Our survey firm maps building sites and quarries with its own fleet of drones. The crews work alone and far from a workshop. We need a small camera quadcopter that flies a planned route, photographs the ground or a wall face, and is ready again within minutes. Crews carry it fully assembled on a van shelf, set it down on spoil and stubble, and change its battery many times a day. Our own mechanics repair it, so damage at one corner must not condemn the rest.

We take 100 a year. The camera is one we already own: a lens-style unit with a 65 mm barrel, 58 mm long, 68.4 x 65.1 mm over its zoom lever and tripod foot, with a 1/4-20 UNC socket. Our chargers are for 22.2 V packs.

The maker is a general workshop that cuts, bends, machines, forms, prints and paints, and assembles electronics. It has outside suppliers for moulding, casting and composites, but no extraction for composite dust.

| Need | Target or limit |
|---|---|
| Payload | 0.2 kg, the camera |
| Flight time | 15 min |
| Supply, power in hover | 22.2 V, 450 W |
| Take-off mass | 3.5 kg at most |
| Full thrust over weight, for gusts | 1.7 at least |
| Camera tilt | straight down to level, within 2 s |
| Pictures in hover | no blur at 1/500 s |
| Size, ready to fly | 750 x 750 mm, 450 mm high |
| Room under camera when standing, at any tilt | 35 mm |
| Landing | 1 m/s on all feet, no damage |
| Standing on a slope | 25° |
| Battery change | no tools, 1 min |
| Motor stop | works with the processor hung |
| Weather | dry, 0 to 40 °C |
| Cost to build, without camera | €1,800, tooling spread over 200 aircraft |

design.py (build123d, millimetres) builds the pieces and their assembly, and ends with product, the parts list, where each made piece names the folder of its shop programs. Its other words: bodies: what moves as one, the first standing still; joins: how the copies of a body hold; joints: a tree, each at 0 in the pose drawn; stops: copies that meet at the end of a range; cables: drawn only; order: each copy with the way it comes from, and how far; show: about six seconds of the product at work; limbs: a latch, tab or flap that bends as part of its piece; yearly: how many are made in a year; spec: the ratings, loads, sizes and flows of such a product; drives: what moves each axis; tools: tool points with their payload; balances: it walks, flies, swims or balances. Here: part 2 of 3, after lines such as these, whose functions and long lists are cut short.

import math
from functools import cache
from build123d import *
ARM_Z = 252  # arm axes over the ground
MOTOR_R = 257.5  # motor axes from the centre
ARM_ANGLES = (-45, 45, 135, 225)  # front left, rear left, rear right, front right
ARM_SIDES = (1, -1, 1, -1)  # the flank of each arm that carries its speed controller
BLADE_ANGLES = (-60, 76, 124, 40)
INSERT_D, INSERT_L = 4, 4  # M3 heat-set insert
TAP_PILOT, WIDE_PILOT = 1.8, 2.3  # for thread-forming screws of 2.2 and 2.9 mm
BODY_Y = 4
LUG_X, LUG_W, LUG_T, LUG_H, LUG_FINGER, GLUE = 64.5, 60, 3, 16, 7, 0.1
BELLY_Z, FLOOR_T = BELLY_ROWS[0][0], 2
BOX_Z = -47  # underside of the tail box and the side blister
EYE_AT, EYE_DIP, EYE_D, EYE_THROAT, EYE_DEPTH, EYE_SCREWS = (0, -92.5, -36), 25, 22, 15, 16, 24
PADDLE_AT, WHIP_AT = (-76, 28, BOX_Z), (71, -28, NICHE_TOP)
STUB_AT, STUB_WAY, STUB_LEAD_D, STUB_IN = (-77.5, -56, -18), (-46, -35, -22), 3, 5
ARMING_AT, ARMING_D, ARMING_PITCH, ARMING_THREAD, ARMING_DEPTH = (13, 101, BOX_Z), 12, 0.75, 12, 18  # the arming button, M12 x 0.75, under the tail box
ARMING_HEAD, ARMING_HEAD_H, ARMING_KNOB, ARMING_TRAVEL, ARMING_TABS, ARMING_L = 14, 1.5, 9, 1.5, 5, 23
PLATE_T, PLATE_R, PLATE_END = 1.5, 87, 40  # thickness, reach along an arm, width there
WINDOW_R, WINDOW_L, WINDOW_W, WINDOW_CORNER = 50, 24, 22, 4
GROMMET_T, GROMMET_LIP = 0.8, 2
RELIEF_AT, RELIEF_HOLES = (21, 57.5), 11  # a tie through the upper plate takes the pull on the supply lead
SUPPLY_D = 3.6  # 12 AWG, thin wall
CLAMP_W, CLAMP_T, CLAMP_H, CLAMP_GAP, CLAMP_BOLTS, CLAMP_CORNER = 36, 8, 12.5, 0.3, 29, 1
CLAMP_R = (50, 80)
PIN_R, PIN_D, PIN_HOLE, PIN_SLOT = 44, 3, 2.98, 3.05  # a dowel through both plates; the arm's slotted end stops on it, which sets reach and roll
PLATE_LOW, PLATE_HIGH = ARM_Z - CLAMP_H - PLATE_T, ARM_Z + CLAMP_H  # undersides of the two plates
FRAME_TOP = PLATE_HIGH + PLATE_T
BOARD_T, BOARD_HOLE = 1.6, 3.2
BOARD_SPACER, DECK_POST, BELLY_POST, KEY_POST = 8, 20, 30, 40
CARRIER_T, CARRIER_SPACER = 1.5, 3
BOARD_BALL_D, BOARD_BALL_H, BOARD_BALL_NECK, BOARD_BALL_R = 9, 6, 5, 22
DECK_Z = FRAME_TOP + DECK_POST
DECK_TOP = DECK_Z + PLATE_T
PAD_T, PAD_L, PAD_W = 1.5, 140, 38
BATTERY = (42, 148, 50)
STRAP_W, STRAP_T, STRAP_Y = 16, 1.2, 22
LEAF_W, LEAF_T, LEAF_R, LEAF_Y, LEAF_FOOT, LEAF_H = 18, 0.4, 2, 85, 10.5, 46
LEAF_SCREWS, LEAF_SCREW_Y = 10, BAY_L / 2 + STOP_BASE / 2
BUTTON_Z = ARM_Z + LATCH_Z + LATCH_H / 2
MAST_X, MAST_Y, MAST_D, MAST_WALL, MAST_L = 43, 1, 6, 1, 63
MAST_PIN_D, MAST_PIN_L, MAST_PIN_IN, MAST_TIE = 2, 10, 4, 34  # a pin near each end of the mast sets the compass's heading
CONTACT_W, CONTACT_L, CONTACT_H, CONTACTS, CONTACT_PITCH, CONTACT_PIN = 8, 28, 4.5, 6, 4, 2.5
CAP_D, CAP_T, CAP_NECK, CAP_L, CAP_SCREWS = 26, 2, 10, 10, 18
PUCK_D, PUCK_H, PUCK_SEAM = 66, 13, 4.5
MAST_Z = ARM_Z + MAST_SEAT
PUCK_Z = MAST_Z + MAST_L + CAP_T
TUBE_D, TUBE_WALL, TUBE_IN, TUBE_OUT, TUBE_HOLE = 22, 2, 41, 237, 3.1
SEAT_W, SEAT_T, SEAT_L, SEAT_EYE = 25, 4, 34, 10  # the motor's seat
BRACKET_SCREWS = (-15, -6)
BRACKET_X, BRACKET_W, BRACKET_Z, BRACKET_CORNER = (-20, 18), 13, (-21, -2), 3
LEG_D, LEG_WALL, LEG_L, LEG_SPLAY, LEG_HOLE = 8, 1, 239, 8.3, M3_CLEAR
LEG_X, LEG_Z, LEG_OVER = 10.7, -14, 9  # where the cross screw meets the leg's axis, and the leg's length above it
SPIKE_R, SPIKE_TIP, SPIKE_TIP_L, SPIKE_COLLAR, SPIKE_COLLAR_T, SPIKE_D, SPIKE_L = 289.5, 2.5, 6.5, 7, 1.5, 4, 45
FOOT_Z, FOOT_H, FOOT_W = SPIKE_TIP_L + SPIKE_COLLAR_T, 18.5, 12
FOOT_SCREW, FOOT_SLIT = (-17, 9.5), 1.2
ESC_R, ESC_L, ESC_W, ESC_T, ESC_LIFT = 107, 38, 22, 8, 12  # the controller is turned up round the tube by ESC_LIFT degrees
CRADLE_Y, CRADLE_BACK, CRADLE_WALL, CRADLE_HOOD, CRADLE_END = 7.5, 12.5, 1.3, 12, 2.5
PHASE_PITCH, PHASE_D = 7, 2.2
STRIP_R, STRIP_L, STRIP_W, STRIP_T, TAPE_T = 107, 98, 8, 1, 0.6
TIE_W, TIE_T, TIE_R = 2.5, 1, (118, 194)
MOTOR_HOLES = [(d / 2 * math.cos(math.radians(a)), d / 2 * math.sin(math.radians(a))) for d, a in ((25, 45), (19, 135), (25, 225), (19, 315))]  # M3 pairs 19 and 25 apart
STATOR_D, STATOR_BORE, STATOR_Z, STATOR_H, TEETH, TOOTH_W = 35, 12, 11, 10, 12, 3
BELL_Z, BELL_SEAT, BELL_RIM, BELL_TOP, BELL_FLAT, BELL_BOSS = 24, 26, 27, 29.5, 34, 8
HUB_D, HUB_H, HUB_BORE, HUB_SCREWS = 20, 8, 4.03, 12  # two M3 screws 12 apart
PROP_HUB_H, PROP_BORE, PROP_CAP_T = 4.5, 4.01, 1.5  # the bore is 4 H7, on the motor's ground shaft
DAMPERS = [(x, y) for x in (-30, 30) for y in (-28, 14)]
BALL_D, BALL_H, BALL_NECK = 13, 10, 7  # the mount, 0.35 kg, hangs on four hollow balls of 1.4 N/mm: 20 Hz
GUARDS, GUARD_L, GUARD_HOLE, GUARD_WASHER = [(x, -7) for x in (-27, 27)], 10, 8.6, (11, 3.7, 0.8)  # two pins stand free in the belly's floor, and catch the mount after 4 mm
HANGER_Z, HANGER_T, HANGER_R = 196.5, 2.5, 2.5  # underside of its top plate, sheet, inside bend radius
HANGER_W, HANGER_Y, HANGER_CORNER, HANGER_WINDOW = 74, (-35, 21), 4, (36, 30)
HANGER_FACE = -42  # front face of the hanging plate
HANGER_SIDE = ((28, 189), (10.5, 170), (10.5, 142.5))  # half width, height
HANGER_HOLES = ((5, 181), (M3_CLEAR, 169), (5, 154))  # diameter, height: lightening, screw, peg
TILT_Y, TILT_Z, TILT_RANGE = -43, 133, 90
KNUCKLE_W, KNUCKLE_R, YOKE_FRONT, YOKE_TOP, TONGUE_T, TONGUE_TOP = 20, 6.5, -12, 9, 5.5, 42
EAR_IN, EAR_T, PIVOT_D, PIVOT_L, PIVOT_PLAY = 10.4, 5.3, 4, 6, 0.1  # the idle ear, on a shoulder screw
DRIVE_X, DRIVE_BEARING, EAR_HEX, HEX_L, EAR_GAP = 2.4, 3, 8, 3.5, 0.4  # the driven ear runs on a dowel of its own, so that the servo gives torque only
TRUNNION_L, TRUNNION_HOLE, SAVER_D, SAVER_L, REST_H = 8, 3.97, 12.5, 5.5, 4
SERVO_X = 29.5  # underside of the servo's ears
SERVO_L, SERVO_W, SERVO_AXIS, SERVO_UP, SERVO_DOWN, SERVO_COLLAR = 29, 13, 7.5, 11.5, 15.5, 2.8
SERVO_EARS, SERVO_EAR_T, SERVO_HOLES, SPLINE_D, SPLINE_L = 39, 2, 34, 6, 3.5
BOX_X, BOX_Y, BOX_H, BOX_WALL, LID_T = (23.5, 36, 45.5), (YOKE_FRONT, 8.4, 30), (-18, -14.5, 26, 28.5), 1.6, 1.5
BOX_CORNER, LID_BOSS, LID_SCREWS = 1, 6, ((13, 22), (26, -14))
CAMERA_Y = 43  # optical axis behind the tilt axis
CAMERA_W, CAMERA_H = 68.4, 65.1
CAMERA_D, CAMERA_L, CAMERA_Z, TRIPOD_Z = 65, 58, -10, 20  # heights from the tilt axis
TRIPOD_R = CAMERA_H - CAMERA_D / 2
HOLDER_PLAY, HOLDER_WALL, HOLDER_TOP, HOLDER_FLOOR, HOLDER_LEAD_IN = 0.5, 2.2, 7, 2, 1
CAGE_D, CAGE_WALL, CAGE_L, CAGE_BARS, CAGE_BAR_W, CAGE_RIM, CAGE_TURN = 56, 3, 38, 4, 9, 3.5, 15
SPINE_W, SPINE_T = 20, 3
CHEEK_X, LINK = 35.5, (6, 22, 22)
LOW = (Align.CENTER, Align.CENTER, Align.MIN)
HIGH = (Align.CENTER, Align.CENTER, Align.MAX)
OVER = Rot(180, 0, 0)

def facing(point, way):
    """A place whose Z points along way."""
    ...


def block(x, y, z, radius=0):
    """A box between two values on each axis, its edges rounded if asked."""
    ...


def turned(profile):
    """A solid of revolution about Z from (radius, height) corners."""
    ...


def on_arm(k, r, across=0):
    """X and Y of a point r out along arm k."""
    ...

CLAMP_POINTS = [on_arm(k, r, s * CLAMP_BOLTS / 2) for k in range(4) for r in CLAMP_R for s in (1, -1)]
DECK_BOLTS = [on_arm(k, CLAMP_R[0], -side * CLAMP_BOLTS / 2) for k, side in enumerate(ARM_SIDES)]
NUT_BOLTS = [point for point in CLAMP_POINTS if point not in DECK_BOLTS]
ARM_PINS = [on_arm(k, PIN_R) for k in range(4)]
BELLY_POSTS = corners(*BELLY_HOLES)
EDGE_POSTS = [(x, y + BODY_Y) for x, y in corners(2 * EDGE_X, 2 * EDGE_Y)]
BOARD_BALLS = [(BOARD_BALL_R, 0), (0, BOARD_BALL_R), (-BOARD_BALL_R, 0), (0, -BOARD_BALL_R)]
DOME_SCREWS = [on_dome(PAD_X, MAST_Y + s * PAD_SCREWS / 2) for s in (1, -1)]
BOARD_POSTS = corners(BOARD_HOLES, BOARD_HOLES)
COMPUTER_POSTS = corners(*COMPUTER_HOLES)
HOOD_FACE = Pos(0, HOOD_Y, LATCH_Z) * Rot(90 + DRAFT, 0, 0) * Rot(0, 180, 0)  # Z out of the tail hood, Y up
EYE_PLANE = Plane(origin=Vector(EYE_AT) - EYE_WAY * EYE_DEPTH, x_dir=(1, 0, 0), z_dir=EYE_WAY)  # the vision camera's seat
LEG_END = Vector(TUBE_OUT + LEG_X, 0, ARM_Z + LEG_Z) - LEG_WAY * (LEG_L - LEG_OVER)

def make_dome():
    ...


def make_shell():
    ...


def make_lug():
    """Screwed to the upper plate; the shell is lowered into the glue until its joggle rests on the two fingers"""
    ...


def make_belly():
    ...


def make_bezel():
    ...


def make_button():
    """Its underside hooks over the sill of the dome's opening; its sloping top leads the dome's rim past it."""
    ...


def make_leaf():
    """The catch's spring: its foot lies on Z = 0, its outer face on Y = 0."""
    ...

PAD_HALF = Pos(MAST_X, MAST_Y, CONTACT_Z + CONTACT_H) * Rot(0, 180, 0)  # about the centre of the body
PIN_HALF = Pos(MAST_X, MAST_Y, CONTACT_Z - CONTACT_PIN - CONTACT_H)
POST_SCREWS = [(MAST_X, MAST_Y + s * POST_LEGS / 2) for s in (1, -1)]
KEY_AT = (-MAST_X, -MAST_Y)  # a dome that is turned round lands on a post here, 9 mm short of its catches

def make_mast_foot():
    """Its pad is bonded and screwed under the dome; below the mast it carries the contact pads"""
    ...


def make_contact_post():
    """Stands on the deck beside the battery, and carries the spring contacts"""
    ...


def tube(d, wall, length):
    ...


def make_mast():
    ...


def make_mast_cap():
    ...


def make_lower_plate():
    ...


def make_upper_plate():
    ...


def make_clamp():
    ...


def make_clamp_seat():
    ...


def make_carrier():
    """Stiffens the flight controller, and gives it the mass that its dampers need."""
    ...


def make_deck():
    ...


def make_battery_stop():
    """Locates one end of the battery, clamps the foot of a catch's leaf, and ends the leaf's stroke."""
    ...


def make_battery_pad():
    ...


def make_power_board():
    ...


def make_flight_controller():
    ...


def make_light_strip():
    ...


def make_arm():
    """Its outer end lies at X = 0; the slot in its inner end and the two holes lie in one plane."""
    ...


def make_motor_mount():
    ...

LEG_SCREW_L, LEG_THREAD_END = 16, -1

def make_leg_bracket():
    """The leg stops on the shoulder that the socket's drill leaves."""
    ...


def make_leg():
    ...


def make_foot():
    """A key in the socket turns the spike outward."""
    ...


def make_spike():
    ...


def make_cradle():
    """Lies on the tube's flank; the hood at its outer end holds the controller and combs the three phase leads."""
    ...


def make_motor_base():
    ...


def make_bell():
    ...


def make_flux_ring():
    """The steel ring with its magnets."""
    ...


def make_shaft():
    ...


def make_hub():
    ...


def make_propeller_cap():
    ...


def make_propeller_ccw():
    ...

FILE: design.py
@cache
def make_propeller_cw():
    with BuildPart() as propeller:
        add(make_propeller_ccw())
        mirror(about=Plane.XZ, mode=Mode.REPLACE)
    return propeller.part


# ---------------------------------------------------------------- camera mount


def hanger_top():
    """The plate under the dampers, up to where the bend starts."""
    neck = HANGER_SIDE[0][0]
    with BuildSketch() as face:
        with Locations((0, sum(HANGER_Y) / 2)):
            RectangleRounded(HANGER_W, HANGER_Y[1] - HANGER_Y[0], HANGER_CORNER)
        with Locations((0, HANGER_FACE + HANGER_T + HANGER_R)):
            Rectangle(2 * neck, 10, align=(Align.CENTER, Align.MIN))
        with Locations((0, sum(HANGER_Y) / 2)):
            RectangleRounded(*HANGER_WINDOW, HANGER_CORNER, mode=Mode.SUBTRACT)
        with Locations(*DAMPERS):
            Circle(BALL_NECK / 2, mode=Mode.SUBTRACT)
    return face.sketch


def hanger_front():
    """The hanging plate below the bend; Y is the height from the top plate's underside."""
    side = [(HANGER_SIDE[0][0], -HANGER_R), *[(x, z - HANGER_Z) for x, z in HANGER_SIDE]]
    with BuildSketch() as face:
        Polygon(*side[::-1], *[(-x, z) for x, z in side], align=None)
        fillet(face.vertices().filter_by(lambda v: v.Y < -HANGER_R - 1), 1.5)
        for d, z in HANGER_HOLES:
            with Locations((0, z - HANGER_Z)):
                Circle(d / 2, mode=Mode.SUBTRACT)
    return face.sketch


@cache
def make_hanger():
    with BuildPart() as hanger:
        extrude(hanger_top(), amount=HANGER_T)
        extrude(Plane.XZ.offset(-HANGER_FACE) * hanger_front(), amount=HANGER_T, dir=(0, 1, 0))
        with BuildSketch(Plane.YZ):
            with Locations((HANGER_FACE + HANGER_T + HANGER_R, -HANGER_R)):
                Circle(HANGER_R + HANGER_T)
                Circle(HANGER_R, mode=Mode.SUBTRACT)
                Rectangle(10, 10, align=(Align.MAX, Align.MIN), mode=Mode.INTERSECT)
        extrude(amount=HANGER_SIDE[0][0], both=True)
        with Locations(*[(*point, HANGER_T) for point in GUARDS]):
            Hole(1.5, HANGER_T)  # M3
    return hanger.part


SERVO_MID = SERVO_L / 2 - SERVO_AXIS
SERVO_SCREWS = [SERVO_MID + s * SERVO_HOLES / 2 for s in (1, -1)]
TONGUE_Y = HANGER_FACE + HANGER_T - TILT_Y
HEX_X = DRIVE_X + DRIVE_BEARING  # floor of the driven ear's hexagon
TRUNNION_X = HEX_X - 0.2 - TRUNNION_L  # floor of the dowel's hole in the knuckle
SPINE_Y = CAMERA_Y + TRIPOD_R + SPINE_T


def box_outline():
    with BuildSketch() as face:
        with Locations((BOX_Y[0], BOX_H[0])):
            RectangleRounded(BOX_Y[2] - BOX_Y[0], BOX_H[2] - BOX_H[0], BOX_CORNER, align=(Align.MIN, Align.MIN))
    return face.sketch


@cache
def make_yoke():
    """Hangs on the hanger by a peg and a screw; its origin lies on the tilt axis."""
    w, seat = BOX_WALL, SERVO_X - SERVO_EAR_T
    (_, screw_z), (peg_d, peg_z) = HANGER_HOLES[1:]
    with BuildPart() as yoke:
        with BuildSketch(Plane.YZ) as knuckle:
            with Locations((YOKE_FRONT + 2, -KNUCKLE_R)):
                Rectangle(KNUCKLE_R - YOKE_FRONT - 2, KNUCKLE_R + YOKE_TOP, align=(Align.MIN, Align.MIN))
            fillet(knuckle.vertices().group_by(Axis.Y)[0].sort_by(Axis.X)[-1], KNUCKLE_R)
            Polygon((TONGUE_Y, 5), (KNUCKLE_R, 5), (KNUCKLE_R, YOKE_TOP - 1), (TONGUE_Y + TONGUE_T, YOKE_TOP + 2), (TONGUE_Y + TONGUE_T, TONGUE_TOP), (TONGUE_Y, TONGUE_TOP), align=None)
        extrude(amount=KNUCKLE_W / 2, both=True)
        with Locations(facing((0, TONGUE_Y, peg_z - TILT_Z), (0, -1, 0))):
            Cylinder(peg_d / 2 - 0.15, HANGER_T - 0.3, align=LOW)
        add(block((DRIVE_X - EAR_GAP, KNUCKLE_W), (-KNUCKLE_R - 0.5, KNUCKLE_W), (-KNUCKLE_R, KNUCKLE_R + 0.5)), mode=Mode.SUBTRACT)  # room for the driven ear
        add(block((-KNUCKLE_W / 2, BOX_X[0]), (YOKE_FRONT, -KNUCKLE_R - 0.5), (-KNUCKLE_R, YOKE_TOP)))
        # Servo box: a deep part for the servo, a flat part beside the camera for the trigger module
        with BuildSketch(Plane.YZ.offset(BOX_X[0])) as deep:
            with Locations((BOX_Y[0], BOX_H[1])):
                RectangleRounded(BOX_Y[1] - BOX_Y[0], BOX_H[3] - BOX_H[1], BOX_CORNER, align=(Align.MIN, Align.MIN))
        extrude(amount=BOX_X[1] - BOX_X[0])
        extrude(Plane.YZ.offset(BOX_X[1]) * box_outline(), amount=BOX_X[2] - BOX_X[1])
        add(block((seat, BOX_X[2]), (w - BOX_Y[1], BOX_Y[1] - w), (BOX_H[1] + w, BOX_H[3] - w)), mode=Mode.SUBTRACT)
        add(block((BOX_X[1] + w, BOX_X[2]), (BOX_Y[0] + w, BOX_Y[2] - w), (BOX_H[0] + w, BOX_H[2] - w)), mode=Mode.SUBTRACT)
        add(block((BOX_X[0], seat), (-SERVO_W / 2 - 0.3, SERVO_W / 2 + 0.3), (-SERVO_AXIS - 0.3, SERVO_L - SERVO_AXIS + 0.3)), mode=Mode.SUBTRACT)
        with Locations(*[facing((BOX_X[2], y, z), (1, 0, 0)) for y, z in LID_SCREWS]):
            Box(LID_BOSS, LID_BOSS, BOX_X[2] - BOX_X[1] - 1, align=HIGH)
            Hole(TAP_PILOT / 2, 6.5)
        with Locations(*[facing((seat, 0, z), (1, 0, 0)) for z in SERVO_SCREWS]):
            Hole(TAP_PILOT / 2, seat - BOX_X[0])
        add(block((BOX_X[1] + 3, BOX_X[2]), (17, BOX_Y[2] - w), (BOX_H[2] - 3, BOX_H[2])), mode=Mode.SUBTRACT)  # way of the trigger's leads
        with Locations(facing((0, TONGUE_Y, screw_z - TILT_Z), (0, -1, 0))):
            Hole(INSERT_D / 2, TONGUE_T)
        with Locations(facing((-KNUCKLE_W / 2, 0, 0), (-1, 0, 0))):
            Hole(INSERT_D / 2, INSERT_L + 2)
        with Locations(facing((TRUNNION_X, 0, 0), (1, 0, 0))):
            Cylinder(TRUNNION_HOLE / 2, TRUNNION_L, align=LOW, mode=Mode.SUBTRACT)
    return yoke.part


@cache
def make_servo_lid():
    with BuildPart() as lid:
        extrude(box_outline(), amount=LID_T)
        with Locations(*LID_SCREWS):
            Hole(1.25)
    return lid.part


@cache
def make_holder():
    """Cup for the camera with the lens cage under it; its origin lies on the tilt axis. Tilted level, it rests against the yoke, and lets the camera out to the rear."""
    inner, floor = CAMERA_D / 2 + HOLDER_PLAY, CAMERA_Z - HOLDER_FLOOR
    with BuildPart() as holder:
        with Locations((0, CAMERA_Y, floor)):
            Cylinder(inner + HOLDER_WALL, HOLDER_TOP - floor, align=LOW)
            Cylinder(CAGE_D / 2, CAGE_L, align=HIGH)
        for x, width in ((-EAR_IN - EAR_T, EAR_T), (DRIVE_X, DRIVE_BEARING + HEX_L)):
            with BuildSketch(Plane.YZ.offset(x)):
                Circle(KNUCKLE_R)
                Rectangle(16, 2 * KNUCKLE_R, align=(Align.MIN, Align.CENTER))
            extrude(amount=width)
        add(block((-KNUCKLE_W / 2, KNUCKLE_W / 2), (KNUCKLE_R, 16), (floor, floor + REST_H)))  # the rest
        with Locations((0, CAMERA_Y, HOLDER_TOP)):
            Cone(inner, inner + HOLDER_LEAD_IN, HOLDER_LEAD_IN, align=HIGH, mode=Mode.SUBTRACT)
        add(block((-SPINE_W / 2, SPINE_W / 2), (CAMERA_Y + 25, SPINE_Y), (floor, TRIPOD_Z + SPINE_W / 2)))
        add(block((-CHEEK_X, -25), (CAMERA_Y - LINK[1] + 4, CAMERA_Y + 4), (floor, HOLDER_TOP + 2 + LINK[2])))
        with BuildSketch(Plane.XY.offset(CAMERA_Z)):  # the flat at the back seats the camera's tripod foot
            with Locations((0, CAMERA_Y)):
                Circle(inner)
                with Locations((0, TRIPOD_R)):
                    Rectangle(SPINE_W, 5, align=(Align.CENTER, Align.MIN), mode=Mode.SUBTRACT)
                Rectangle(SPINE_W - 3, TRIPOD_R, align=(Align.CENTER, Align.MIN))
        extrude(amount=CAMERA_L, mode=Mode.SUBTRACT)
        with Locations((0, CAMERA_Y, floor)):
            Hole(CAGE_D / 2 - CAGE_WALL)
        with BuildSketch(Plane.XY.offset(floor - CAGE_RIM)):
            with Locations((0, CAMERA_Y)):
                Circle(CAGE_D / 2 + 1)
                with PolarLocations(CAGE_D / 2, CAGE_BARS, start_angle=CAGE_TURN):
                    Rectangle(10, CAGE_BAR_W, mode=Mode.SUBTRACT)
        extrude(amount=2 * CAGE_RIM - CAGE_L, mode=Mode.SUBTRACT)
        with BuildSketch(Plane.YZ.offset(HEX_X)):
            RegularPolygon(EAR_HEX / 2 + PIVOT_PLAY, 6, major_radius=False)
        extrude(amount=HEX_L, mode=Mode.SUBTRACT)
        with Locations(Plane.YZ):
            Hole((PIVOT_D + PIVOT_PLAY) / 2)
        with Locations(facing((0, SPINE_Y, TRIPOD_Z), (0, 1, 0))):
            Hole(3.35, SPINE_T + 1)  # for the 1/4-20 UNC tripod screw
    return holder.part


# ---------------------------------------------------------------- bought units


@cache
def make_stator_core():
    with BuildPart() as core:
        with BuildSketch(Plane.XY.offset(STATOR_Z)):
            Circle(STATOR_D / 2)
            Circle(STATOR_D / 2 - 1.3, mode=Mode.SUBTRACT)
            with PolarLocations(STATOR_D / 2, TEETH, start_angle=180 / TEETH):
                Rectangle(5, 1.8, mode=Mode.SUBTRACT)
            Circle(STATOR_BORE / 2 + 2.5)
            with PolarLocations(STATOR_D / 2 - 5.5, TEETH):
                Rectangle(9.5, TOOTH_W)
            Circle(STATOR_BORE / 2, mode=Mode.SUBTRACT)
        extrude(amount=STATOR_H)
    return core.part


@cache
def make_winding():
    inner, outer, turn = 9.3, 15.6, 2  # the coils' radii, and their end turns
    spread = math.tan(math.radians(180 / TEETH - 1))
    with BuildPart() as coil:
        for r in (inner, outer):
            with BuildSketch(Plane.YZ.offset(r)):
                with Locations((0, STATOR_Z + STATOR_H / 2)):
                    RectangleRounded(2 * r * spread, STATOR_H + 2 * turn, 1.8)
        loft()
        add(block((0, STATOR_D), (-TOOTH_W / 2, TOOTH_W / 2), (STATOR_Z, STATOR_Z + STATOR_H)), mode=Mode.SUBTRACT)
    with BuildPart() as winding:
        with PolarLocations(0, TEETH):
            add(coil.part)
        with Locations((0, 0, STATOR_Z - turn - 1)):
            add(tube(27, 2, 1.5))  # the links between the coils
    return winding.part


@cache
def make_speed_controller():
    return block((0, ESC_L), (CRADLE_BACK, CRADLE_BACK + ESC_T), (-ESC_W / 2, ESC_W / 2), 1.5)


@cache
def make_strip_tape():
    with BuildPart() as tape:
        add(block((-STRIP_L / 2, STRIP_L / 2), (-STRIP_W / 2, STRIP_W / 2), (-TUBE_D / 2 - TAPE_T, -TUBE_D / 2 + 1)))
        with Locations(Plane.YZ):
            Hole(TUBE_D / 2)
    return tape.part


def tie(points):
    """A cable tie drawn tight round the tube, the light strip and some points on the tube's flank."""
    strip = -TUBE_D / 2 - TAPE_T - STRIP_T
    a = math.radians(ESC_LIFT)
    held = [(-STRIP_W / 2, strip), (STRIP_W / 2, strip), *[(y * math.cos(a) - z * math.sin(a), y * math.sin(a) + z * math.cos(a)) for y, z in points]]

    def touch(point, way):
        angle = math.atan2(point[1], point[0]) + way * math.acos(TUBE_D / 2 / math.hypot(*point))
        return TUBE_D / 2 * math.cos(angle), TUBE_D / 2 * math.sin(angle)

    with BuildSketch() as bundle:
        with BuildLine():
            Polyline(touch(held[0], -1), *held, touch(held[-1], 1))
            ThreePointArc(touch(held[-1], 1), (-TUBE_D / 2, 0), touch(held[0], -1))
        make_face()
    with BuildPart() as strap:
        with BuildSketch(Plane.YZ):
            add(bundle.sketch)
            offset(amount=TIE_T)
            add(bundle.sketch, mode=Mode.SUBTRACT)
        extrude(amount=TIE_W / 2, both=True)
        add(block((-2.3, 2.3), (STRIP_W / 2 - 1, STRIP_W / 2 + 4), (strip - 4, strip - 0.6)))
    return strap.part


@cache
def make_controller_tie():
    half, out = ESC_W / 2 + 0.2 + CRADLE_WALL, CRADLE_BACK + ESC_T
    return tie([(CRADLE_BACK, -half), (out, -ESC_W / 2), (out, ESC_W / 2), (CRADLE_BACK, half), (CRADLE_Y, half)])


@cache
def make_lead_tie():
    return tie([(TUBE_D / 2 + PHASE_D + 0.3, -4), (TUBE_D / 2 + PHASE_D + 0.3, 4)])


@cache
def make_supply_tie():
    """Runs over the supply lead and under the plate, whose underside is Z = 0."""
    w, h = RELIEF_HOLES - TIE_T, PLATE_T + SUPPLY_D + 0.3
    with BuildPart() as strap:
        with BuildSketch(Plane.YZ):
            with Locations((0, h / 2)):
                RectangleRounded(w + 2 * TIE_T, h + 2 * TIE_T, TIE_T)
                Rectangle(w, h, mode=Mode.SUBTRACT)
        extrude(amount=TIE_W / 2, both=True)
        add(block((-2.3, 2.3), (0, 5), (h + 0.6, h + 4)))
    return strap.part


@cache
def make_mast_tie():
    """Holds the puck's lead to the mast."""
    with BuildPart() as strap:
        with BuildSketch():
            with Locations((0, 1.5)):
                SlotOverall(MAST_D + 3 + 2 * TIE_T, MAST_D + 2 * TIE_T, rotation=90)
                SlotOverall(MAST_D + 3, MAST_D, rotation=90, mode=Mode.SUBTRACT)
        extrude(amount=TIE_W / 2, both=True)
        add(block((-2, 2), (MAST_D / 2 + 3.4, MAST_D / 2 + 6.5), (-2.3, 2.3)))
    return strap.part


@cache
def make_battery():
    w, l, h = BATTERY
    return block((-w / 2, w / 2), (-l / 2, l / 2), (0, h), 2.5)


@cache
def make_strap():
    w, h = BATTERY[0], BATTERY[2] + PAD_T + PLATE_T
    with BuildPart() as strap:
        with BuildSketch(Plane.XZ):
            with Locations((0, h / 2)):
                RectangleRounded(w + 2 * STRAP_T, h + 2 * STRAP_T, STRAP_T)
                Rectangle(w, h, mode=Mode.SUBTRACT)
        extrude(amount=STRAP_W / 2, both=True)
        add(block((w / 2 + STRAP_T / 2, w / 2 + 3.5), (-STRAP_W / 2 - 2, STRAP_W / 2 + 2), (h / 2, h / 2 + 9)))  # buckle
    return strap.part


@cache
def make_battery_plug():
    """A mated EC5 pair, which hangs on its leads; the halves meet at Z = 0."""
    with BuildPart() as plug:
        for way in (1, -1):
            with BuildSketch(Plane.XY.offset(way * 0.25)):
                SlotOverall(20, 10)
            extrude(amount=way * 10)
        with GridLocations(10, 0, 2, 1):
            Cylinder(4.2, 30)
            Hole(2)
    return plug.part


@cache
def make_puck():
    with BuildPart() as puck:
        Cylinder(PUCK_D / 2, PUCK_H, align=LOW)
        fillet(puck.edges().group_by(Axis.Z)[-1], 6)
        fillet(puck.edges().group_by(Axis.Z)[0], 4)
        with Locations((0, 0, PUCK_SEAM)):
            add(tube(PUCK_D + 1, 1.1, 0.6), mode=Mode.SUBTRACT)
        with GridLocations(0, CAP_SCREWS, 1, 2):
            Cylinder(1.5, 5, align=LOW, mode=Mode.SUBTRACT)
    return puck.part


@cache
def make_contact_pads():
    """Its back lies on Z = 0, and its socket opens to +Y."""
    with BuildPart() as half:
        Box(CONTACT_W, CONTACT_L, CONTACT_H, align=LOW)
        with Locations((0, CONTACT_L / 2, CONTACT_H / 2)):
            Box(CONTACT_W - 1.5, 3, CONTACT_H - 1.5, mode=Mode.SUBTRACT)
    return half.part


@cache
def make_contact_pins():
    with BuildPart() as half:
        add(make_contact_pads())
        with Locations((0, 0, CONTACT_H)), GridLocations(0, CONTACT_PITCH, 1, CONTACTS):
            Cylinder(0.75, CONTACT_PIN, align=LOW)
    return half.part


@cache
def make_arming_switch():
    """Its head seats on Z = 0, and faces +Z."""
    with BuildPart() as body:
        Cylinder(ARMING_HEAD / 2, ARMING_HEAD_H, align=LOW)
        chamfer(body.edges().sort_by(Axis.Z)[-1], 0.8)
        Cylinder(ARMING_D / 2, ARMING_THREAD, align=HIGH)
        Cylinder(ARMING_D / 2 - 1, ARMING_DEPTH, align=HIGH)
        with GridLocations(ARMING_TABS, 0, 2, 1):
            with Locations((0, 0, -ARMING_DEPTH)):
                Box(0.5, 2.2, ARMING_L - ARMING_DEPTH, align=HIGH)
            with Locations(facing((0, 0, 2 - ARMING_L), (1, 0, 0))):
                Cylinder(0.6, 1, mode=Mode.SUBTRACT)
        with Locations((0, 0, ARMING_HEAD_H)):
            Hole(ARMING_KNOB / 2 + 0.1, 2.6 + ARMING_TRAVEL)
    return body.part


@cache
def make_arming_button():
    with BuildPart() as button:
        with Locations((0, 0, ARMING_HEAD_H + 0.3)):
            Cylinder(ARMING_KNOB / 2, 2.8, align=HIGH)
        fillet(button.edges().sort_by(Axis.Z)[-1], 0.25)
    return button.part


@cache
def make_arming_nut():
    with BuildPart() as nut:
        with BuildSketch(Plane.XY.offset(-FLOOR_T)):
            RegularPolygon(ARMING_HEAD / 2, 6, major_radius=False)
            Circle(ARMING_D / 2 + 0.04, mode=Mode.SUBTRACT)
        extrude(amount=-3)
    return nut.part


@cache
def make_computer():
    """Its back lies on Z = 0; chips and sockets stand up from it."""
    with BuildPart() as computer:
        with BuildSketch():
            with Locations((0, -10)):
                RectangleRounded(56, 85, 3)
        extrude(amount=BOARD_T)
        with Locations(*COMPUTER_POSTS):
            Hole(BOARD_HOLE / 2)
        add(block((-9, 9), (-4, 14), (BOARD_T, BOARD_T + 1.5)))  # processor
        for x in (-18, 0, 18):
            add(block((x - 7, x + 7), (-52, -36), (BOARD_T, BOARD_T + 8)))  # sockets
        add(block((21, 26), (-20, 22), (BOARD_T, BOARD_T + 6)))
    return computer.part


@cache
def make_heat_sink():
    with BuildPart() as sink:
        Box(34, 34, 10, align=LOW)
        with Locations((0, 0, 2)), GridLocations(4.1, 0, 8, 1):
            Box(2.9, 34, 8, align=LOW, mode=Mode.SUBTRACT)
    return sink.part


@cache
def make_vision_camera():
    with BuildPart() as module:
        Box(EYE_SCREWS + 6, 20, BOARD_T, align=HIGH)
        add(turned([(0, 0), (7, 0), (7, 6), (6, 6), (6, 10), (7, 10), (7, 13), (5, 13), (4.5, 12.2), (0, 12.2)]))
        with GridLocations(EYE_SCREWS, 0, 2, 1):
            Hole(1.2)
    return module.part


@cache
def make_module(w, l, h):
    """A cased radio or interface module with its row of sockets."""
    with BuildPart() as module:
        Box(w, l, h, align=LOW)
        fillet(module.edges().filter_by(Axis.Z), 1.5)
        with Locations((0, l / 2, h / 2)):
            Box(w - 6, 3, h - 3, mode=Mode.SUBTRACT)
    return module.part


SMA_D, SMA_L = 6, 7
PADDLE_WAY, WHIP_WAY = Vector(-13, -16, -108).normalized(), Vector(27, -10, -77).normalized()


@cache
def make_paddle_antenna():
    with BuildPart() as antenna:
        Cylinder(SMA_D / 2, SMA_L, align=LOW)
        Cylinder(5, 10, align=HIGH)
        with Locations((0, 0, -10)):
            Sphere(4.9)
        blade = Plane(origin=(0, 0, -10), x_dir=Vector(0, 1, 0).cross(PADDLE_WAY), z_dir=PADDLE_WAY)
        for along, w, t in ((0, 8, 7), (14, 15.5, 7)):
            with BuildSketch(blade.offset(along)):
                RectangleRounded(w, t, 2.5)
        loft()
        with BuildSketch(blade.offset(14)):
            RectangleRounded(15.5, 7, 2.5)
        extrude(amount=91)
        with Locations(blade.offset(105) * Rot(90, 0, 0)):
            Cylinder(7.7, 6.9)
            Cylinder(3.5, 7.9)
    return antenna.part


@cache
def make_whip_antenna():
    with BuildPart() as antenna:
        Cylinder(SMA_D / 2, SMA_L - 1, align=LOW)
        Cylinder(4.5, 8, align=HIGH)
        with Locations(facing((0, 0, -6), WHIP_WAY)):
            add(turned([(0, 0), (2, 0), (2, 78), (2.6, 79), (2.6, 83), (1.5, 84), (0, 84)]))
    return antenna.part


@cache
def make_stub_antenna():
    """A sleeve aerial on its stiff lead."""
    return turned([(0, -STUB_IN), (STUB_LEAD_D / 2, -STUB_IN), (STUB_LEAD_D / 2, 27), (3.5, 28), (4, 36), (6, 39), (6, 60), (4.5, 62), (0, 62)])


@cache
def make_servo_case():
    """The underside of its ears lies on Z = 0, the output points to +Z."""
    with BuildPart() as case:
        add(block((-SERVO_AXIS, SERVO_L - SERVO_AXIS), (-SERVO_W / 2, SERVO_W / 2), (-SERVO_DOWN, SERVO_UP)))
        fillet(case.edges().filter_by(Axis.Z), 0.8)
        with Locations((SERVO_MID, 0, 0)):
            Box(SERVO_EARS, SERVO_W - 0.4, SERVO_EAR_T, align=LOW)
            with GridLocations(SERVO_HOLES, 0, 2, 1):
                Hole(1.15)
        with Locations((0, 0, SERVO_UP)):
            Cylinder(6, SERVO_COLLAR, align=LOW)
            with Locations((8, 0, 0)):
                Cylinder(4, SERVO_COLLAR - 1, align=LOW)
            Cylinder(SPLINE_D / 2 + 0.05, SERVO_COLLAR, align=LOW, mode=Mode.SUBTRACT)
    return case.part


SAVER_Z = SERVO_UP + SERVO_COLLAR + EAR_GAP


@cache
def make_servo_output():
    with BuildPart() as output:
        with Locations((0, 0, SERVO_UP)):
            Cylinder(SPLINE_D / 2, SAVER_Z - SERVO_UP + SPLINE_L, align=LOW)
    return output.part


@cache
def make_servo_saver():
    """A sprung cam clutch on the spline, which gives way before the gears do, and springs back to its place."""
    with BuildPart() as saver:
        with Locations((0, 0, SAVER_Z)):
            Cylinder(SAVER_D / 2, SAVER_L, align=LOW)
            Cylinder(SPLINE_D / 2, SPLINE_L, align=LOW, mode=Mode.SUBTRACT)
        with BuildSketch(Plane.XY.offset(SAVER_Z + SAVER_L)):
            RegularPolygon(EAR_HEX / 2, 6, major_radius=False, rotation=30)
        extrude(amount=EAR_GAP + HEX_L)
        chamfer(saver.faces().sort_by(Axis.Z)[-1].edges(), 0.4)
    return saver.part


@cache
def make_camera():
    """Lens-style camera, its front on Z = 0, looking to -Z."""
    r, l = CAMERA_D / 2, CAMERA_L
    with BuildPart() as camera:
        add(turned([(0, -1), (17, -1), (19, -4), (24, -4), (24, 0), (r - 1, 0), (r, 1), (r, 18), (r - 0.6, 18), (r - 0.6, 19), (r, 19), (r, l - 8), (r - 0.6, l - 8),
                    (r - 0.6, l - 7), (r, l - 7), (r, l - 3), (r - 3, l), (r - 8, l), (r - 8, l + 2), (0, l + 2)]))
        add(block((-8, 8), (r - 4, TRIPOD_R), (20, 42)))  # tripod foot
        add(block((r - 4, CAMERA_W - r), (-9, 9), (22, 48), 1.5))  # zoom lever and shutter button
        with PolarLocations(r, 1, start_angle=35), Locations((0, 0, 23)):
            Box(8, 5, 3)  # strap eye
        with Locations(facing((0, TRIPOD_R, TRIPOD_Z - CAMERA_Z), (0, 1, 0))):
            Hole(6.35 / 2, 6)  # 1/4-20 UNC tripod socket
    return camera.part


@cache
def make_camera_lens():
    with BuildPart() as lens:
        with BuildSketch(Plane.XZ):
            with BuildLine():
                Polyline((0, -3), (0, -1), (16.5, -1), (16.5, -1.4))
                TangentArc((0, -3), (16.5, -1.4), tangent=(1, 0))
            make_face()
        revolve(axis=Axis.Z)
    return lens.part


@cache
def make_ball_damper(d, gap, neck, below, above):
    """A hollow silicone ball between two plates, below and above thick; its lips are pulled through their holes. The lower plate's top is Z = 0."""
    lip, bore, wall = neck / 2 + 1.25, neck / 2 - 1.5, d / 10
    with BuildPart() as ball:
        with BuildSketch(Plane.XZ):
            with BuildLine():
                for z, t, way in ((0, below, -1), (gap, above, 1)):
                    Polyline((lip, z), (neck / 2, z), (neck / 2, z + way * t), (lip, z + way * t), (lip, z + way * (t + 0.6)), (neck / 2, z + way * (t + 1.6)),
                             (bore, z + way * (t + 1.6)), (bore, z - way * wall))
                ThreePointArc((lip, 0), (d / 2, gap / 2), (lip, gap))
                ThreePointArc((bore, wall), (d / 2 - wall, gap / 2), (bore, gap - wall))
            make_face()
        revolve(axis=Axis.Z)
    return ball.part


@cache
def make_grommet():
    """Lines a window of a centre plate."""
    with BuildPart() as grommet:
        with BuildSketch(Plane.XY.offset(-GROMMET_T)):
            RectangleRounded(WINDOW_L + 2 * GROMMET_LIP, WINDOW_W + 2 * GROMMET_LIP, WINDOW_CORNER + GROMMET_LIP)
            RectangleRounded(WINDOW_L - 2 * GROMMET_T, WINDOW_W - 2 * GROMMET_T, WINDOW_CORNER - GROMMET_T, mode=Mode.SUBTRACT)
        extrude(amount=PLATE_T + 2 * GROMMET_T)
        with BuildSketch():
            Rectangle(2 * WINDOW_L, 2 * WINDOW_W)
            RectangleRounded(WINDOW_L, WINDOW_W, WINDOW_CORNER, mode=Mode.SUBTRACT)
        extrude(amount=PLATE_T, mode=Mode.SUBTRACT)
    return grommet.part


# ---------------------------------------------------------------- standard parts


def socket_screw(head, d, length, key):
    """A screw from its head's (radius, height) corners, with a hexagon socket."""
    top = head[-1][1]
    with BuildPart() as screw:
        add(turned([(0, -length), (d / 2 - 0.12 * d, -length), (d / 2, 0.12 * d - length), (d / 2, 0), *head, (0, top)]))
        with BuildSketch(Plane.XY.offset(top)):
            RegularPolygon(key / 2, 6, major_radius=False)
        extrude(amount=-0.55 * top, mode=Mode.SUBTRACT)
    return screw.part


@cache
def make_cap_screw(d, length):
    r, key = {2.5: (2.25, 2), 3: (2.75, 2.5)}[d]
    return socket_screw([(r, 0), (r, 0.9 * d), (r - 0.1 * d, d)], d, length, key)


@cache
def make_button_screw(d, length):
    return socket_screw([(0.95 * d, 0), (0.95 * d, 0.08 * d), (0.85 * d, 0.25 * d), (0.65 * d, 0.44 * d), (0.42 * d, 0.55 * d)], d, length, 0.66 * d)


@cache
def make_tapping_screw(d, length):
    r, top = 0.95 * d, 0.82 * d
    with BuildPart() as screw:
        add(turned([(0, -length), (0.1 * d, -length), (d / 2, 0.8 * d - length), (d / 2, 0), (r, 0), (r, 0.5 * d), (0.63 * d, top), (0, top)]))
        with Locations((0, 0, top)), PolarLocations(0, 2, angular_range=180):
            Box(d, 0.5, 2, mode=Mode.SUBTRACT)
    return screw.part


@cache
def make_pivot_screw():
    with BuildPart() as screw:
        add(socket_screw([(3.5, 0), (3.5, 2.7), (3.2, 3)], 3, PIVOT_L + 5, 2))
        Cylinder(PIVOT_D / 2, PIVOT_L, align=HIGH)
    return screw.part


@cache
def make_nut(d, flats, height, collar=0):
    with BuildPart() as nut:
        with BuildSketch():
            RegularPolygon(flats / 2, 6, major_radius=False)
        extrude(amount=height)
        if collar:
            Cylinder(flats / 2 - 0.2, height + collar, align=LOW)
        Hole(d / 2)
    return nut.part


@cache
def make_spacer(length, bore=3):
    return tube(6, 3 - bore / 2, length)


@cache
def make_post(length):
    """Hexagon spacer, tapped M3 from both ends."""
    return make_nut(3, 5.5, length)


@cache
def make_dowel(d, length):
    with BuildPart() as pin:
        Cylinder(d / 2, length, align=LOW)
        chamfer(pin.edges().filter_by(GeomType.CIRCLE), d / 10)
    return pin.part


@cache
def make_spring_pin():
    with BuildPart() as pin:
        Cylinder(MAST_PIN_D / 2, MAST_PIN_L)
        chamfer(pin.edges().filter_by(GeomType.CIRCLE), 0.2)
        Hole(MAST_PIN_D / 2 - 0.4)
        Box(0.24, MAST_PIN_D, MAST_PIN_L, align=(Align.CENTER, Align.MAX, Align.CENTER), mode=Mode.SUBTRACT)
    return pin.part


@cache
def make_guard_washer():
    d, bore, t = GUARD_WASHER
    return tube(d, (d - bore) / 2, t)


@cache
def make_insert():
    with BuildPart() as insert:
        Cylinder(INSERT_D / 2, INSERT_L, align=HIGH)
        Hole(1.5)
    return insert.part


# ---------------------------------------------------------------- places

BODY = Pos(0, BODY_Y, ARM_Z)
ARMS = [Rot(0, 0, a) * Pos(0, 0, ARM_Z) for a in ARM_ANGLES]
ARM_ENDS = [arm * Pos(TUBE_OUT, 0, 0) for arm in ARMS]
MOTORS = [arm * Pos(MOTOR_R, 0, TUBE_D / 2) for arm in ARMS]
ROTORS = [Pos(*on_arm(k, MOTOR_R), ARM_Z + TUBE_D / 2) * Rot(0, 0, BLADE_ANGLES[k]) for k in range(4)]
FLANKS = [arm * Rot(90 - side * (90 - ESC_LIFT), 0, 0) * Pos(ESC_R, 0, 0) for arm, side in zip(ARMS, ARM_SIDES)]
FEET = [arm * Pos(SPIKE_R, 0, FOOT_Z - ARM_Z) for arm in ARMS]
STRIPS = [arm * Pos(STRIP_R + STRIP_L / 2, 0, -TUBE_D / 2 - TAPE_T) * OVER for arm in ARMS]
ENDS = [Pos(0, BODY_Y, 0) * Rot(0, 0, a) for a in (180, 0)]  # nose, tail
OUTWARD = Rot(90, 0, 0) * Rot(0, 180, 0)  # Z to +Y, Y up
MAST = Pos(MAST_X, BODY_Y + MAST_Y, 0)
TILT = Pos(0, TILT_Y, TILT_Z)
SERVO = TILT * Plane(origin=(SERVO_X, 0, 0), x_dir=(0, 0, 1), z_dir=(-1, 0, 0)).location
SIDEWAYS = Plane.YZ.location  # Z to +X
PROP_Z = BELL_TOP + HUB_H
POWER_Z = PLATE_LOW + PLATE_T + BOARD_SPACER
CARRIER_Z = FRAME_TOP + BOARD_BALL_H
CONTROL_Z = CARRIER_Z + CARRIER_T + CARRIER_SPACER
COMPUTER_Z = PLATE_LOW - BOARD_SPACER
USB_Z = COMPUTER_Z - BOARD_T - 4
DAMPER_Z = HANGER_Z + HANGER_T
BATTERY_Z = DECK_TOP + PAD_T

PLUG = Plane(origin=(27, 106, 347), x_dir=(26, 0, 11), z_dir=(-11, 9, 26)).location
# Each radio's sockets face 30 mm or more of open floor
RECEIVER, RECEIVER_AT = (19, 34, 9), Pos(37, 37.5, ARM_Z + BELLY_Z + FLOOR_T) * Rot(0, 0, 90)
WIRELESS, WIRELESS_AT = (20, 38, 8), Pos(17, -51, ARM_Z + BELLY_Z + FLOOR_T) * Rot(0, 0, 90)
MODEM, MODEM_AT = (24, 42, 9), Pos(-13, 97, ARM_Z + BOX_Z + FLOOR_T) * Rot(0, 0, 180)
ARMING = BODY * Pos(ARMING_AT) * OVER
TRIGGER, TRIGGER_AT = (17, 26, 6), TILT * Pos(BOX_X[1] + BOX_WALL, 18, 3) * SIDEWAYS
LINK_AT = TILT * Pos(-CHEEK_X, CAMERA_Y + 4 - LINK[1] / 2, HOLDER_TOP + 2 + LINK[2] / 2) * Plane(origin=(0, 0, 0), x_dir=(0, -1, 0), z_dir=(-1, 0, 0)).location


def at(points, z, turn=Location()):
    return [Pos(x, y, z) * turn for x, y in points]


def pair(spacing):
    return [Pos(s * spacing / 2, 0, 0) for s in (1, -1)]


def along_arms(r):
    """A place r out on each arm, its Y toward the controller's flank."""
    return [arm * Pos(r, 0, 0) * Rot(0, 0, 90 - 90 * side) for arm, side in zip(ARMS, ARM_SIDES)]


if __name__ == "__main__":
    lock_nut, plate_screw = make_nut(3, 5.5, 2.4, 1.6), make_button_screw(3, 8)
    small_screw, wide_screw = make_tapping_screw(2.2, 6.5), make_tapping_screw(2.9, 9.5)
    assembly = Compound(children=[
        # Centre frame
        Pos(0, 0, PLATE_LOW) * make_lower_plate(),  # Lower plate-1
        Pos(0, 0, PLATE_HIGH) * make_upper_plate(),  # Upper plate-1
        *[Rot(0, 0, a) * Pos(WINDOW_R, 0, z) * make_grommet() for z in (PLATE_LOW, PLATE_HIGH) for a in (0, 90, 180, 270)],  # Grommet
        Pos(*RELIEF_AT, PLATE_HIGH) * make_supply_tie(),  # Supply tie-1
        *[arm * Pos(r, 0, 0) * OVER * SIDEWAYS * make_clamp_seat() for arm in ARMS for r in CLAMP_R],  # Clamp seat
        *[arm * Pos(r, 0, 0) * SIDEWAYS * make_clamp() for arm in ARMS for r in CLAMP_R],  # Clamp half
        *[p * make_button_screw(3, 35) for p in at(CLAMP_POINTS, PLATE_LOW, OVER)],  # Clamp bolt
        *[p * lock_nut for p in at(NUT_BOLTS, FRAME_TOP)],  # Clamp nut
        *[p * make_dowel(PIN_D, FRAME_TOP - PLATE_LOW) for p in at(ARM_PINS, PLATE_LOW)],  # Arm pin
        *[p * make_spacer(2 * CLAMP_H) for p in at(EDGE_POSTS, PLATE_LOW + PLATE_T)],  # Edge spacer
        *[p * plate_screw for p in at(EDGE_POSTS, PLATE_LOW, OVER)],  # Edge screw
        *[p * make_post(BELLY_POST) for p in at(BELLY_POSTS, PLATE_LOW, OVER)],  # Belly post
        *[p * plate_screw for p in at(BELLY_POSTS, PLATE_LOW + PLATE_T) + at([KEY_AT], DECK_Z, Pos(0, BODY_Y) * OVER)],  # Plate screw
        *[p * make_post(DECK_POST) for p in at(DECK_BOLTS, FRAME_TOP)],  # Deck post
        Pos(0, BODY_Y, DECK_Z) * make_deck(),  # Battery deck-1
        *[p * plate_screw for p in at(DECK_BOLTS, DECK_TOP)],  # Deck screw
        Pos(0, BODY_Y, DECK_TOP) * Pos(KEY_AT) * make_post(KEY_POST),  # Key post-1
        Pos(0, BODY_Y, DECK_TOP) * make_battery_pad(),  # Battery pad-1
        Pos(0, BODY_Y, BATTERY_Z) * make_battery(),  # Battery-1
        *[Pos(0, BODY_Y + s * STRAP_Y, DECK_Z) * make_strap() for s in (1, -1)],  # Battery strap
        PLUG * make_battery_plug(),  # Battery plug-1
        # Boards
        *[p * make_spacer(BOARD_SPACER) for p in at(BOARD_POSTS, POWER_Z - BOARD_SPACER) + at(COMPUTER_POSTS, COMPUTER_Z)],  # Board spacer
        *[p * make_button_screw(3, 5) for p in at(BOARD_POSTS, POWER_Z + BOARD_T) + at(COMPUTER_POSTS, COMPUTER_Z - BOARD_T, OVER)],  # Board screw
        *[p * make_button_screw(3, 5) for p in at(BOARD_POSTS, PLATE_LOW, OVER) + at(COMPUTER_POSTS, PLATE_LOW + PLATE_T)],  # Spacer screw
        Pos(0, 0, POWER_Z) * make_power_board(),  # Power board-1
        Pos(0, 0, COMPUTER_Z) * OVER * make_computer(),  # Computer-1
        Pos(0, -5, COMPUTER_Z - BOARD_T - 1.5) * OVER * make_heat_sink(),  # Heat sink-1
        *[p * make_ball_damper(BOARD_BALL_D, BOARD_BALL_H, BOARD_BALL_NECK, PLATE_T, CARRIER_T) for p in at(BOARD_BALLS, FRAME_TOP)],  # Board damper
        Pos(0, 0, CARRIER_Z) * make_carrier(),  # Carrier-1
        *[p * make_spacer(CARRIER_SPACER, 3.2) for p in at(BOARD_POSTS, CARRIER_Z + CARRIER_T)],  # Carrier spacer
        *[p * plate_screw for p in at(BOARD_POSTS, CONTROL_Z + BOARD_T)],  # Carrier screw
        Pos(0, 0, CONTROL_Z) * make_flight_controller(),  # Flight controller-1
        # Arms and legs
        *[end * make_arm() for end in ARM_ENDS],  # Arm
        *[end * make_motor_mount() for end in ARM_ENDS],  # Motor mount
        *[end * make_leg_bracket() for end in ARM_ENDS],  # Leg bracket
        *[end * Pos(x, 0, BRACKET_Z[0]) * OVER * make_cap_screw(3, 18) for end in ARM_ENDS for x in BRACKET_SCREWS],  # Bracket screw
        *[Rot(0, 0, a) * Pos(LEG_END) * Rot(0, -LEG_SPLAY, 0) * make_leg() for a in ARM_ANGLES],  # Leg
        *[end * Pos(BRACKET_X[1], 0, LEG_Z) * SIDEWAYS * make_cap_screw(3, LEG_SCREW_L) for end in ARM_ENDS],  # Leg screw
        *[foot * make_foot() for foot in FEET],  # Foot
        *[foot * Pos(FOOT_SCREW[0], -FOOT_W / 2, FOOT_SCREW[1]) * Rot(90, 0, 0) * make_cap_screw(2.5, 16) for foot in FEET],  # Foot screw
        *[foot * Pos(FOOT_SCREW[0], FOOT_W / 2, FOOT_SCREW[1]) * Rot(-90, 0, 0) * make_nut(2.5, 5, 2, 0.75) for foot in FEET],  # Foot nut
        *[foot * Pos(0, 0, -FOOT_Z) * make_spike() for foot in FEET],  # Spike
        *[foot * Pos(0, 0, FOOT_H) * make_nut(4, 7, 3.2, 1.8) for foot in FEET],  # Spike nut
        *[flank * make_cradle() for flank in FLANKS],  # Controller cradle
        *[flank * make_speed_controller() for flank in FLANKS],  # Speed controller
        *[arm * Pos(STRIP_R + STRIP_L / 2, 0, 0) * make_strip_tape() for arm in ARMS],  # Strip tape
        *[STRIPS[k] * make_light_strip() for k in (0, 3)],  # Front light strip
        *[STRIPS[k] * make_light_strip() for k in (1, 2)],  # Rear light strip
        *[p * make_controller_tie() for p in along_arms(TIE_R[0])],  # Controller tie
        *[p * make_lead_tie() for p in along_arms(TIE_R[1])],  # Lead tie
        # Motors and propellers
        *[motor * make_motor_base() for motor in MOTORS],  # Motor base
        *[motor * p * plate_screw for motor in MOTORS for p in at(MOTOR_HOLES, -SEAT_T, OVER)],  # Motor screw
        *[motor * make_stator_core() for motor in MOTORS],  # Stator core
        *[motor * make_winding() for motor in MOTORS],  # Stator winding
        *[rotor * make_shaft() for rotor in ROTORS],  # Motor shaft
        *[rotor * make_bell() for rotor in ROTORS],  # Bell
        *[rotor * make_flux_ring() for rotor in ROTORS],  # Flux ring
        *[ROTORS[k] * Pos(0, 0, BELL_TOP) * make_hub() for k in (0, 2)],  # Gold hub
        *[ROTORS[k] * Pos(0, 0, BELL_TOP) * make_hub() for k in (1, 3)],  # Silver hub
        *[ROTORS[k] * Pos(0, 0, PROP_Z) * make_propeller_cw() for k in (0, 2)],  # Clockwise propeller
        *[ROTORS[k] * Pos(0, 0, PROP_Z) * make_propeller_ccw() for k in (1, 3)],  # Anticlockwise propeller
        *[rotor * Pos(0, 0, PROP_Z + PROP_HUB_H) * make_propeller_cap() for rotor in ROTORS],  # Propeller cap
        *[rotor * Pos(0, 0, PROP_Z + PROP_HUB_H + PROP_CAP_T) * p * make_button_screw(3, 20) for rotor in ROTORS for p in pair(HUB_SCREWS)],  # Propeller screw
        # Covers
        BODY * make_shell(),  # Shell-1
        *[BODY * Rot(0, 0, a) * make_lug() for a in (0, 180)],  # Shell lug
        *[p * make_button_screw(3, 10) for p in at(EDGE_POSTS, FRAME_TOP + LUG_T) + at(BELLY_POSTS, ARM_Z + BELLY_Z, OVER)],  # Cover screw
        BODY * make_belly(),  # Belly-1
        BODY * make_dome(),  # Dome-1
        *[end * Pos(0, 0, ARM_Z) * HOOD_FACE * make_bezel() for end in ENDS],  # Bezel
        *[end * Pos(0, LEAF_Y, DECK_TOP) * make_leaf() for end in ENDS],  # Catch leaf
        *[end * Pos(0, 0, DECK_TOP + LEAF_T) * make_battery_stop() for end in ENDS],  # Battery stop
        *[end * Pos(0, LEAF_SCREW_Y, DECK_Z) * p * OVER * wide_screw for end in ENDS for p in pair(LEAF_SCREWS)],  # Leaf screw
        *[end * Pos(0, LEAF_Y, BUTTON_Z) * OUTWARD * make_button() for end in ENDS],  # Catch button
        *[end * Pos(0, LEAF_Y - LEAF_T, BUTTON_Z) * p * Rot(90, 0, 0) * make_tapping_screw(2.2, 4.5) for end in ENDS for p in pair(LEAF_SCREWS)],  # Button screw
        # Mast
        BODY * make_mast_foot(),  # Mast foot-1
        *[BODY * p * small_screw for p in DOME_SCREWS],  # Dome screw
        BODY * PAD_HALF * make_contact_pads(),  # Contact pads-1
        BODY * PIN_HALF * make_contact_pins(),  # Contact pins-1
        BODY * make_contact_post(),  # Contact post-1
        *[Pos(0, BODY_Y) * p * wide_screw for p in at(POST_SCREWS, DECK_Z, OVER)],  # Post screw
        MAST * Pos(0, 0, MAST_Z) * make_mast(),  # Mast-1
        *[MAST * Pos(0, 0, MAST_Z + z) * SIDEWAYS * make_spring_pin() for z in (MAST_PIN_IN, MAST_L - MAST_PIN_IN)],  # Mast pin
        MAST * Pos(0, 0, MAST_Z + MAST_TIE) * make_mast_tie(),  # Mast tie-1
        MAST * Pos(0, 0, PUCK_Z) * make_mast_cap(),  # Mast cap-1
        MAST * Pos(0, 0, PUCK_Z) * make_puck(),  # Antenna puck-1
        *[MAST * Rot(0, 0, 90) * Pos(0, 0, PUCK_Z - CAP_T) * p * OVER * make_button_screw(3, 6) for p in pair(CAP_SCREWS)],  # Puck screw
        # In the belly
        BODY * EYE_PLANE.location * make_vision_camera(),  # Vision camera-1
        *[BODY * EYE_PLANE.location * Pos(0, 0, -BOARD_T) * p * OVER * small_screw for p in pair(EYE_SCREWS)],  # Small screw
        RECEIVER_AT * make_module(*RECEIVER),  # Control receiver-1
        WIRELESS_AT * make_module(*WIRELESS),  # Wireless module-1
        MODEM_AT * make_module(*MODEM),  # Telemetry modem-1
        BODY * Pos(PADDLE_AT) * make_paddle_antenna(),  # Paddle antenna-1
        BODY * Pos(WHIP_AT) * make_whip_antenna(),  # Whip antenna-1
        *[BODY * Pos(p) * Pos(0, 0, FLOOR_T) * make_nut(SMA_D, 10, 3.2) for p in (PADDLE_AT, WHIP_AT)],  # Antenna nut
        BODY * facing(STUB_AT, STUB_WAY) * make_stub_antenna(),  # Stub antenna-1
        ARMING * make_arming_switch(),  # Arming switch-1
        ARMING * make_arming_button(),  # Arming button-1
        ARMING * make_arming_nut(),  # Arming nut-1
        # Camera mount
        Pos(0, 0, HANGER_Z) * make_hanger(),  # Hanger-1
        *[p * make_ball_damper(BALL_D, BALL_H, BALL_NECK, HANGER_T, FLOOR_T) for p in at(DAMPERS, DAMPER_Z)],  # Damper
        *[p * make_spacer(GUARD_L, 3.2) for p in at(GUARDS, DAMPER_Z)],  # Guard spacer
        *[p * make_guard_washer() for p in at(GUARDS, DAMPER_Z + GUARD_L)],  # Guard washer
        *[p * make_button_screw(3, 16) for p in at(GUARDS, DAMPER_Z + GUARD_L + GUARD_WASHER[2])],  # Guard screw
        TILT * make_yoke(),  # Yoke-1
        *[p * make_insert() for p in (facing((0, HANGER_FACE + HANGER_T, HANGER_HOLES[1][1]), (0, -1, 0)), TILT * facing((-KNUCKLE_W / 2, 0, 0), (-1, 0, 0)))],  # Insert
        facing((0, HANGER_FACE, HANGER_HOLES[1][1]), (0, -1, 0)) * make_cap_screw(3, 6),  # Yoke screw-1
        SERVO * make_servo_case(),  # Servo case-1
        SERVO * make_servo_output(),  # Servo output-1
        SERVO * make_servo_saver(),  # Servo saver-1
        *[TILT * Pos(SERVO_X, 0, z) * SIDEWAYS * small_screw for z in SERVO_SCREWS],  # Small screw
        TRIGGER_AT * make_module(*TRIGGER),  # Trigger module-1
        TILT * Pos(BOX_X[2], 0, 0) * SIDEWAYS * make_servo_lid(),  # Servo lid-1
        *[TILT * Pos(BOX_X[2] + LID_T, y, z) * SIDEWAYS * small_screw for y, z in LID_SCREWS],  # Small screw
        TILT * make_holder(),  # Camera holder-1
        TILT * Pos(TRUNNION_X, 0, 0) * SIDEWAYS * make_dowel(PIVOT_D, TRUNNION_L),  # Trunnion-1
        TILT * facing((-KNUCKLE_W / 2 - PIVOT_L, 0, 0), (-1, 0, 0)) * make_pivot_screw(),  # Pivot screw-1
        TILT * Pos(0, CAMERA_Y, CAMERA_Z) * make_camera(),  # Camera-1
        TILT * Pos(0, CAMERA_Y, CAMERA_Z) * make_camera_lens(),  # Camera lens-1
        TILT * facing((0, SPINE_Y, TRIPOD_Z), (0, 1, 0)) * make_button_screw(6.35, 7.9),  # Tripod screw-1
        LINK_AT * make_module(LINK[1], LINK[2], LINK[0]),  # Link module-1
    ])


# ---------------------------------------------------------------- product


def made(folder, material, finish, **more):
    return {"folder": folder, "material": material, "finish": finish, **more}


def bought(name, material, finish, grams, **more):
    return {"bought": name, "material": material, "finish": finish, "grams": grams, **more}


def standard(name, finish="stainless steel"):
    return {"bought": name, "finish": finish}


def locked(name, finish="stainless steel"):
    return standard(f"{name} with nylon locking patch", finish)


def thread(male, d, pitch, start, end):
    return {"male": male, "d": d, "pitch": pitch, "from": list(start), "to": list(end)}


def spacer(length):
    return bought(f"aluminium round spacer M3 x {length:g}, threaded, outside 6", "aluminium", "plain aluminium", round(0.06 * length, 2), threads=[thread(False, 3, 0.5, (0, 0, 0), (0, 0, length))])


def post(length, material="aluminium", finish="plain aluminium", grams_a_mm=0.055):
    return bought(f"{material} hexagon spacer M3 x {length:g}, female at both ends", material, finish, round(grams_a_mm * length, 2), threads=[thread(False, 3, 0.5, (0, 0, 0), (0, 0, length))])


def plain_spacer(length):
    return bought(f"aluminium round spacer M3 x {length:g}, plain, outside 6", "aluminium", "plain aluminium", round(0.055 * length, 2))


BLACK_METAL, BLACK_SCREW = "black anodised", "black zinc"
MOTOR = "brushless outrunner motor 3510, 470 KV, 22.2 V 350 W, shaft 4, dynamically balanced"
PROPELLER = "foam-cored carbon propeller 11 x 5 inch, balanced, bore 4 H7, two M3 12 apart"
TILT_SERVO = "digital steel-gear mini servo 29 x 13 x 30 with ball bearings, 7.4 V, 0.8 N m"
ARMING_BUTTON = "panel push button 12 mm, latching, flush, 2 A"
CAMERA = "lens-style camera 68.4 x 65.1, 20 megapixels, 30 x zoom, with its own cell and card"
COMPUTER = "quad-core computer board 85 x 56 with heat sink, 5 V 6 W"

PIECES = {
    "Lower plate": made("lower_plate", "aluminium 7075-T6", BLACK_METAL),
    "Upper plate": made("upper_plate", "aluminium 7075-T6", BLACK_METAL),
    "Battery deck": made("battery_deck", "aluminium 7075-T6", BLACK_METAL),
    "Carrier": made("carrier", "stainless steel 304", "stainless steel"),
    "Mast": made("mast", "aluminium 6061-T6", BLACK_METAL),
    "Clamp seat": made("clamp_seat", "aluminium 6061-T6", BLACK_METAL),
    "Clamp half": made("clamp_half", "aluminium 6061-T6", BLACK_METAL),
    "Motor mount": made("motor_mount", "aluminium 6061-T6", "grey anodised"),
    "Leg bracket": made("leg_bracket", "aluminium 6061-T6", BLACK_METAL),
    "Foot": made("foot", "PETG", "#26262a plastic"),
    "Spike": made("spike", "free-cutting steel 11SMnPb30", "black zinc"),
    "Controller cradle": made("controller_cradle", "ASA", "#e4e4e0 plastic"),
    "Gold hub": made("hub", "aluminium 6061-T6", "#d9a13b anodised"),
    "Silver hub": made("hub", "aluminium 6061-T6", "clear anodised aluminium"),
    "Propeller cap": made("propeller_cap", "aluminium 5052-H32", "grey anodised"),
    "Dome": made("dome", "ABS", "#e5262c gloss paint"),
    "Shell": made("shell", "ABS", "#1b1d20 gloss paint"),
    "Shell lug": made("shell_lug", "ASA", "black plastic"),
    "Belly": made("belly", "ASA", "#1b1d20 gloss paint"),
    "Bezel": made("bezel", "acrylic", "#f0f0ee plastic"),
    "Catch button": made("catch_button", "ASA", "#77787a plastic"),
    "Catch leaf": made("catch_leaf", "stainless spring steel 301", "stainless steel", flexible=True),
    "Battery pad": made("battery_pad", "rubber EPDM", "black rubber"),
    "Battery stop": made("battery_stop", "ASA", "black plastic"),
    "Mast foot": made("mast_foot", "ASA", "black plastic"),
    "Contact post": made("contact_post", "ASA", "black plastic"),
    "Mast cap": made("mast_cap", "aluminium 6061-T6", "clear anodised aluminium"),
    "Hanger": made("hanger", "aluminium 5052-H32", "clear anodised aluminium"),
    "Yoke": made("yoke", "PETG", "#2a2a2e plastic"),
    "Servo lid": made("servo_lid", "PETG", "#2a2a2e plastic"),
    "Camera holder": made("camera_holder", "PETG", "#2a2a2e plastic"),
    "Power board": made("power_board", "FR4", "green"),
    "Flight controller": made("flight_controller", "FR4", "green"),
    "Front light strip": made("front_light_strip", "FR4", "black"),
    "Rear light strip": made("rear_light_strip", "FR4", "black"),
    # Carbon tube comes cut and drilled from its supplier, who has the diamond tools and the dust extraction
    "Arm": bought(f"roll-wrapped carbon tube 22 x 18, twill, 100 GPa, cut to {TUBE_OUT - TUBE_IN} and drilled", "carbon fibre", "#1f2023 plastic", 38),
    "Leg": bought(f"roll-wrapped carbon tube 8 x 6, cut to {LEG_L} and drilled", "carbon fibre", "#2c2e31 plastic", 8),
    "Clockwise propeller": bought(f"{PROPELLER}, clockwise", "carbon fibre", "#26282c plastic", 14),
    "Anticlockwise propeller": bought(f"{PROPELLER}, anticlockwise", "carbon fibre", "#26282c plastic", 14),
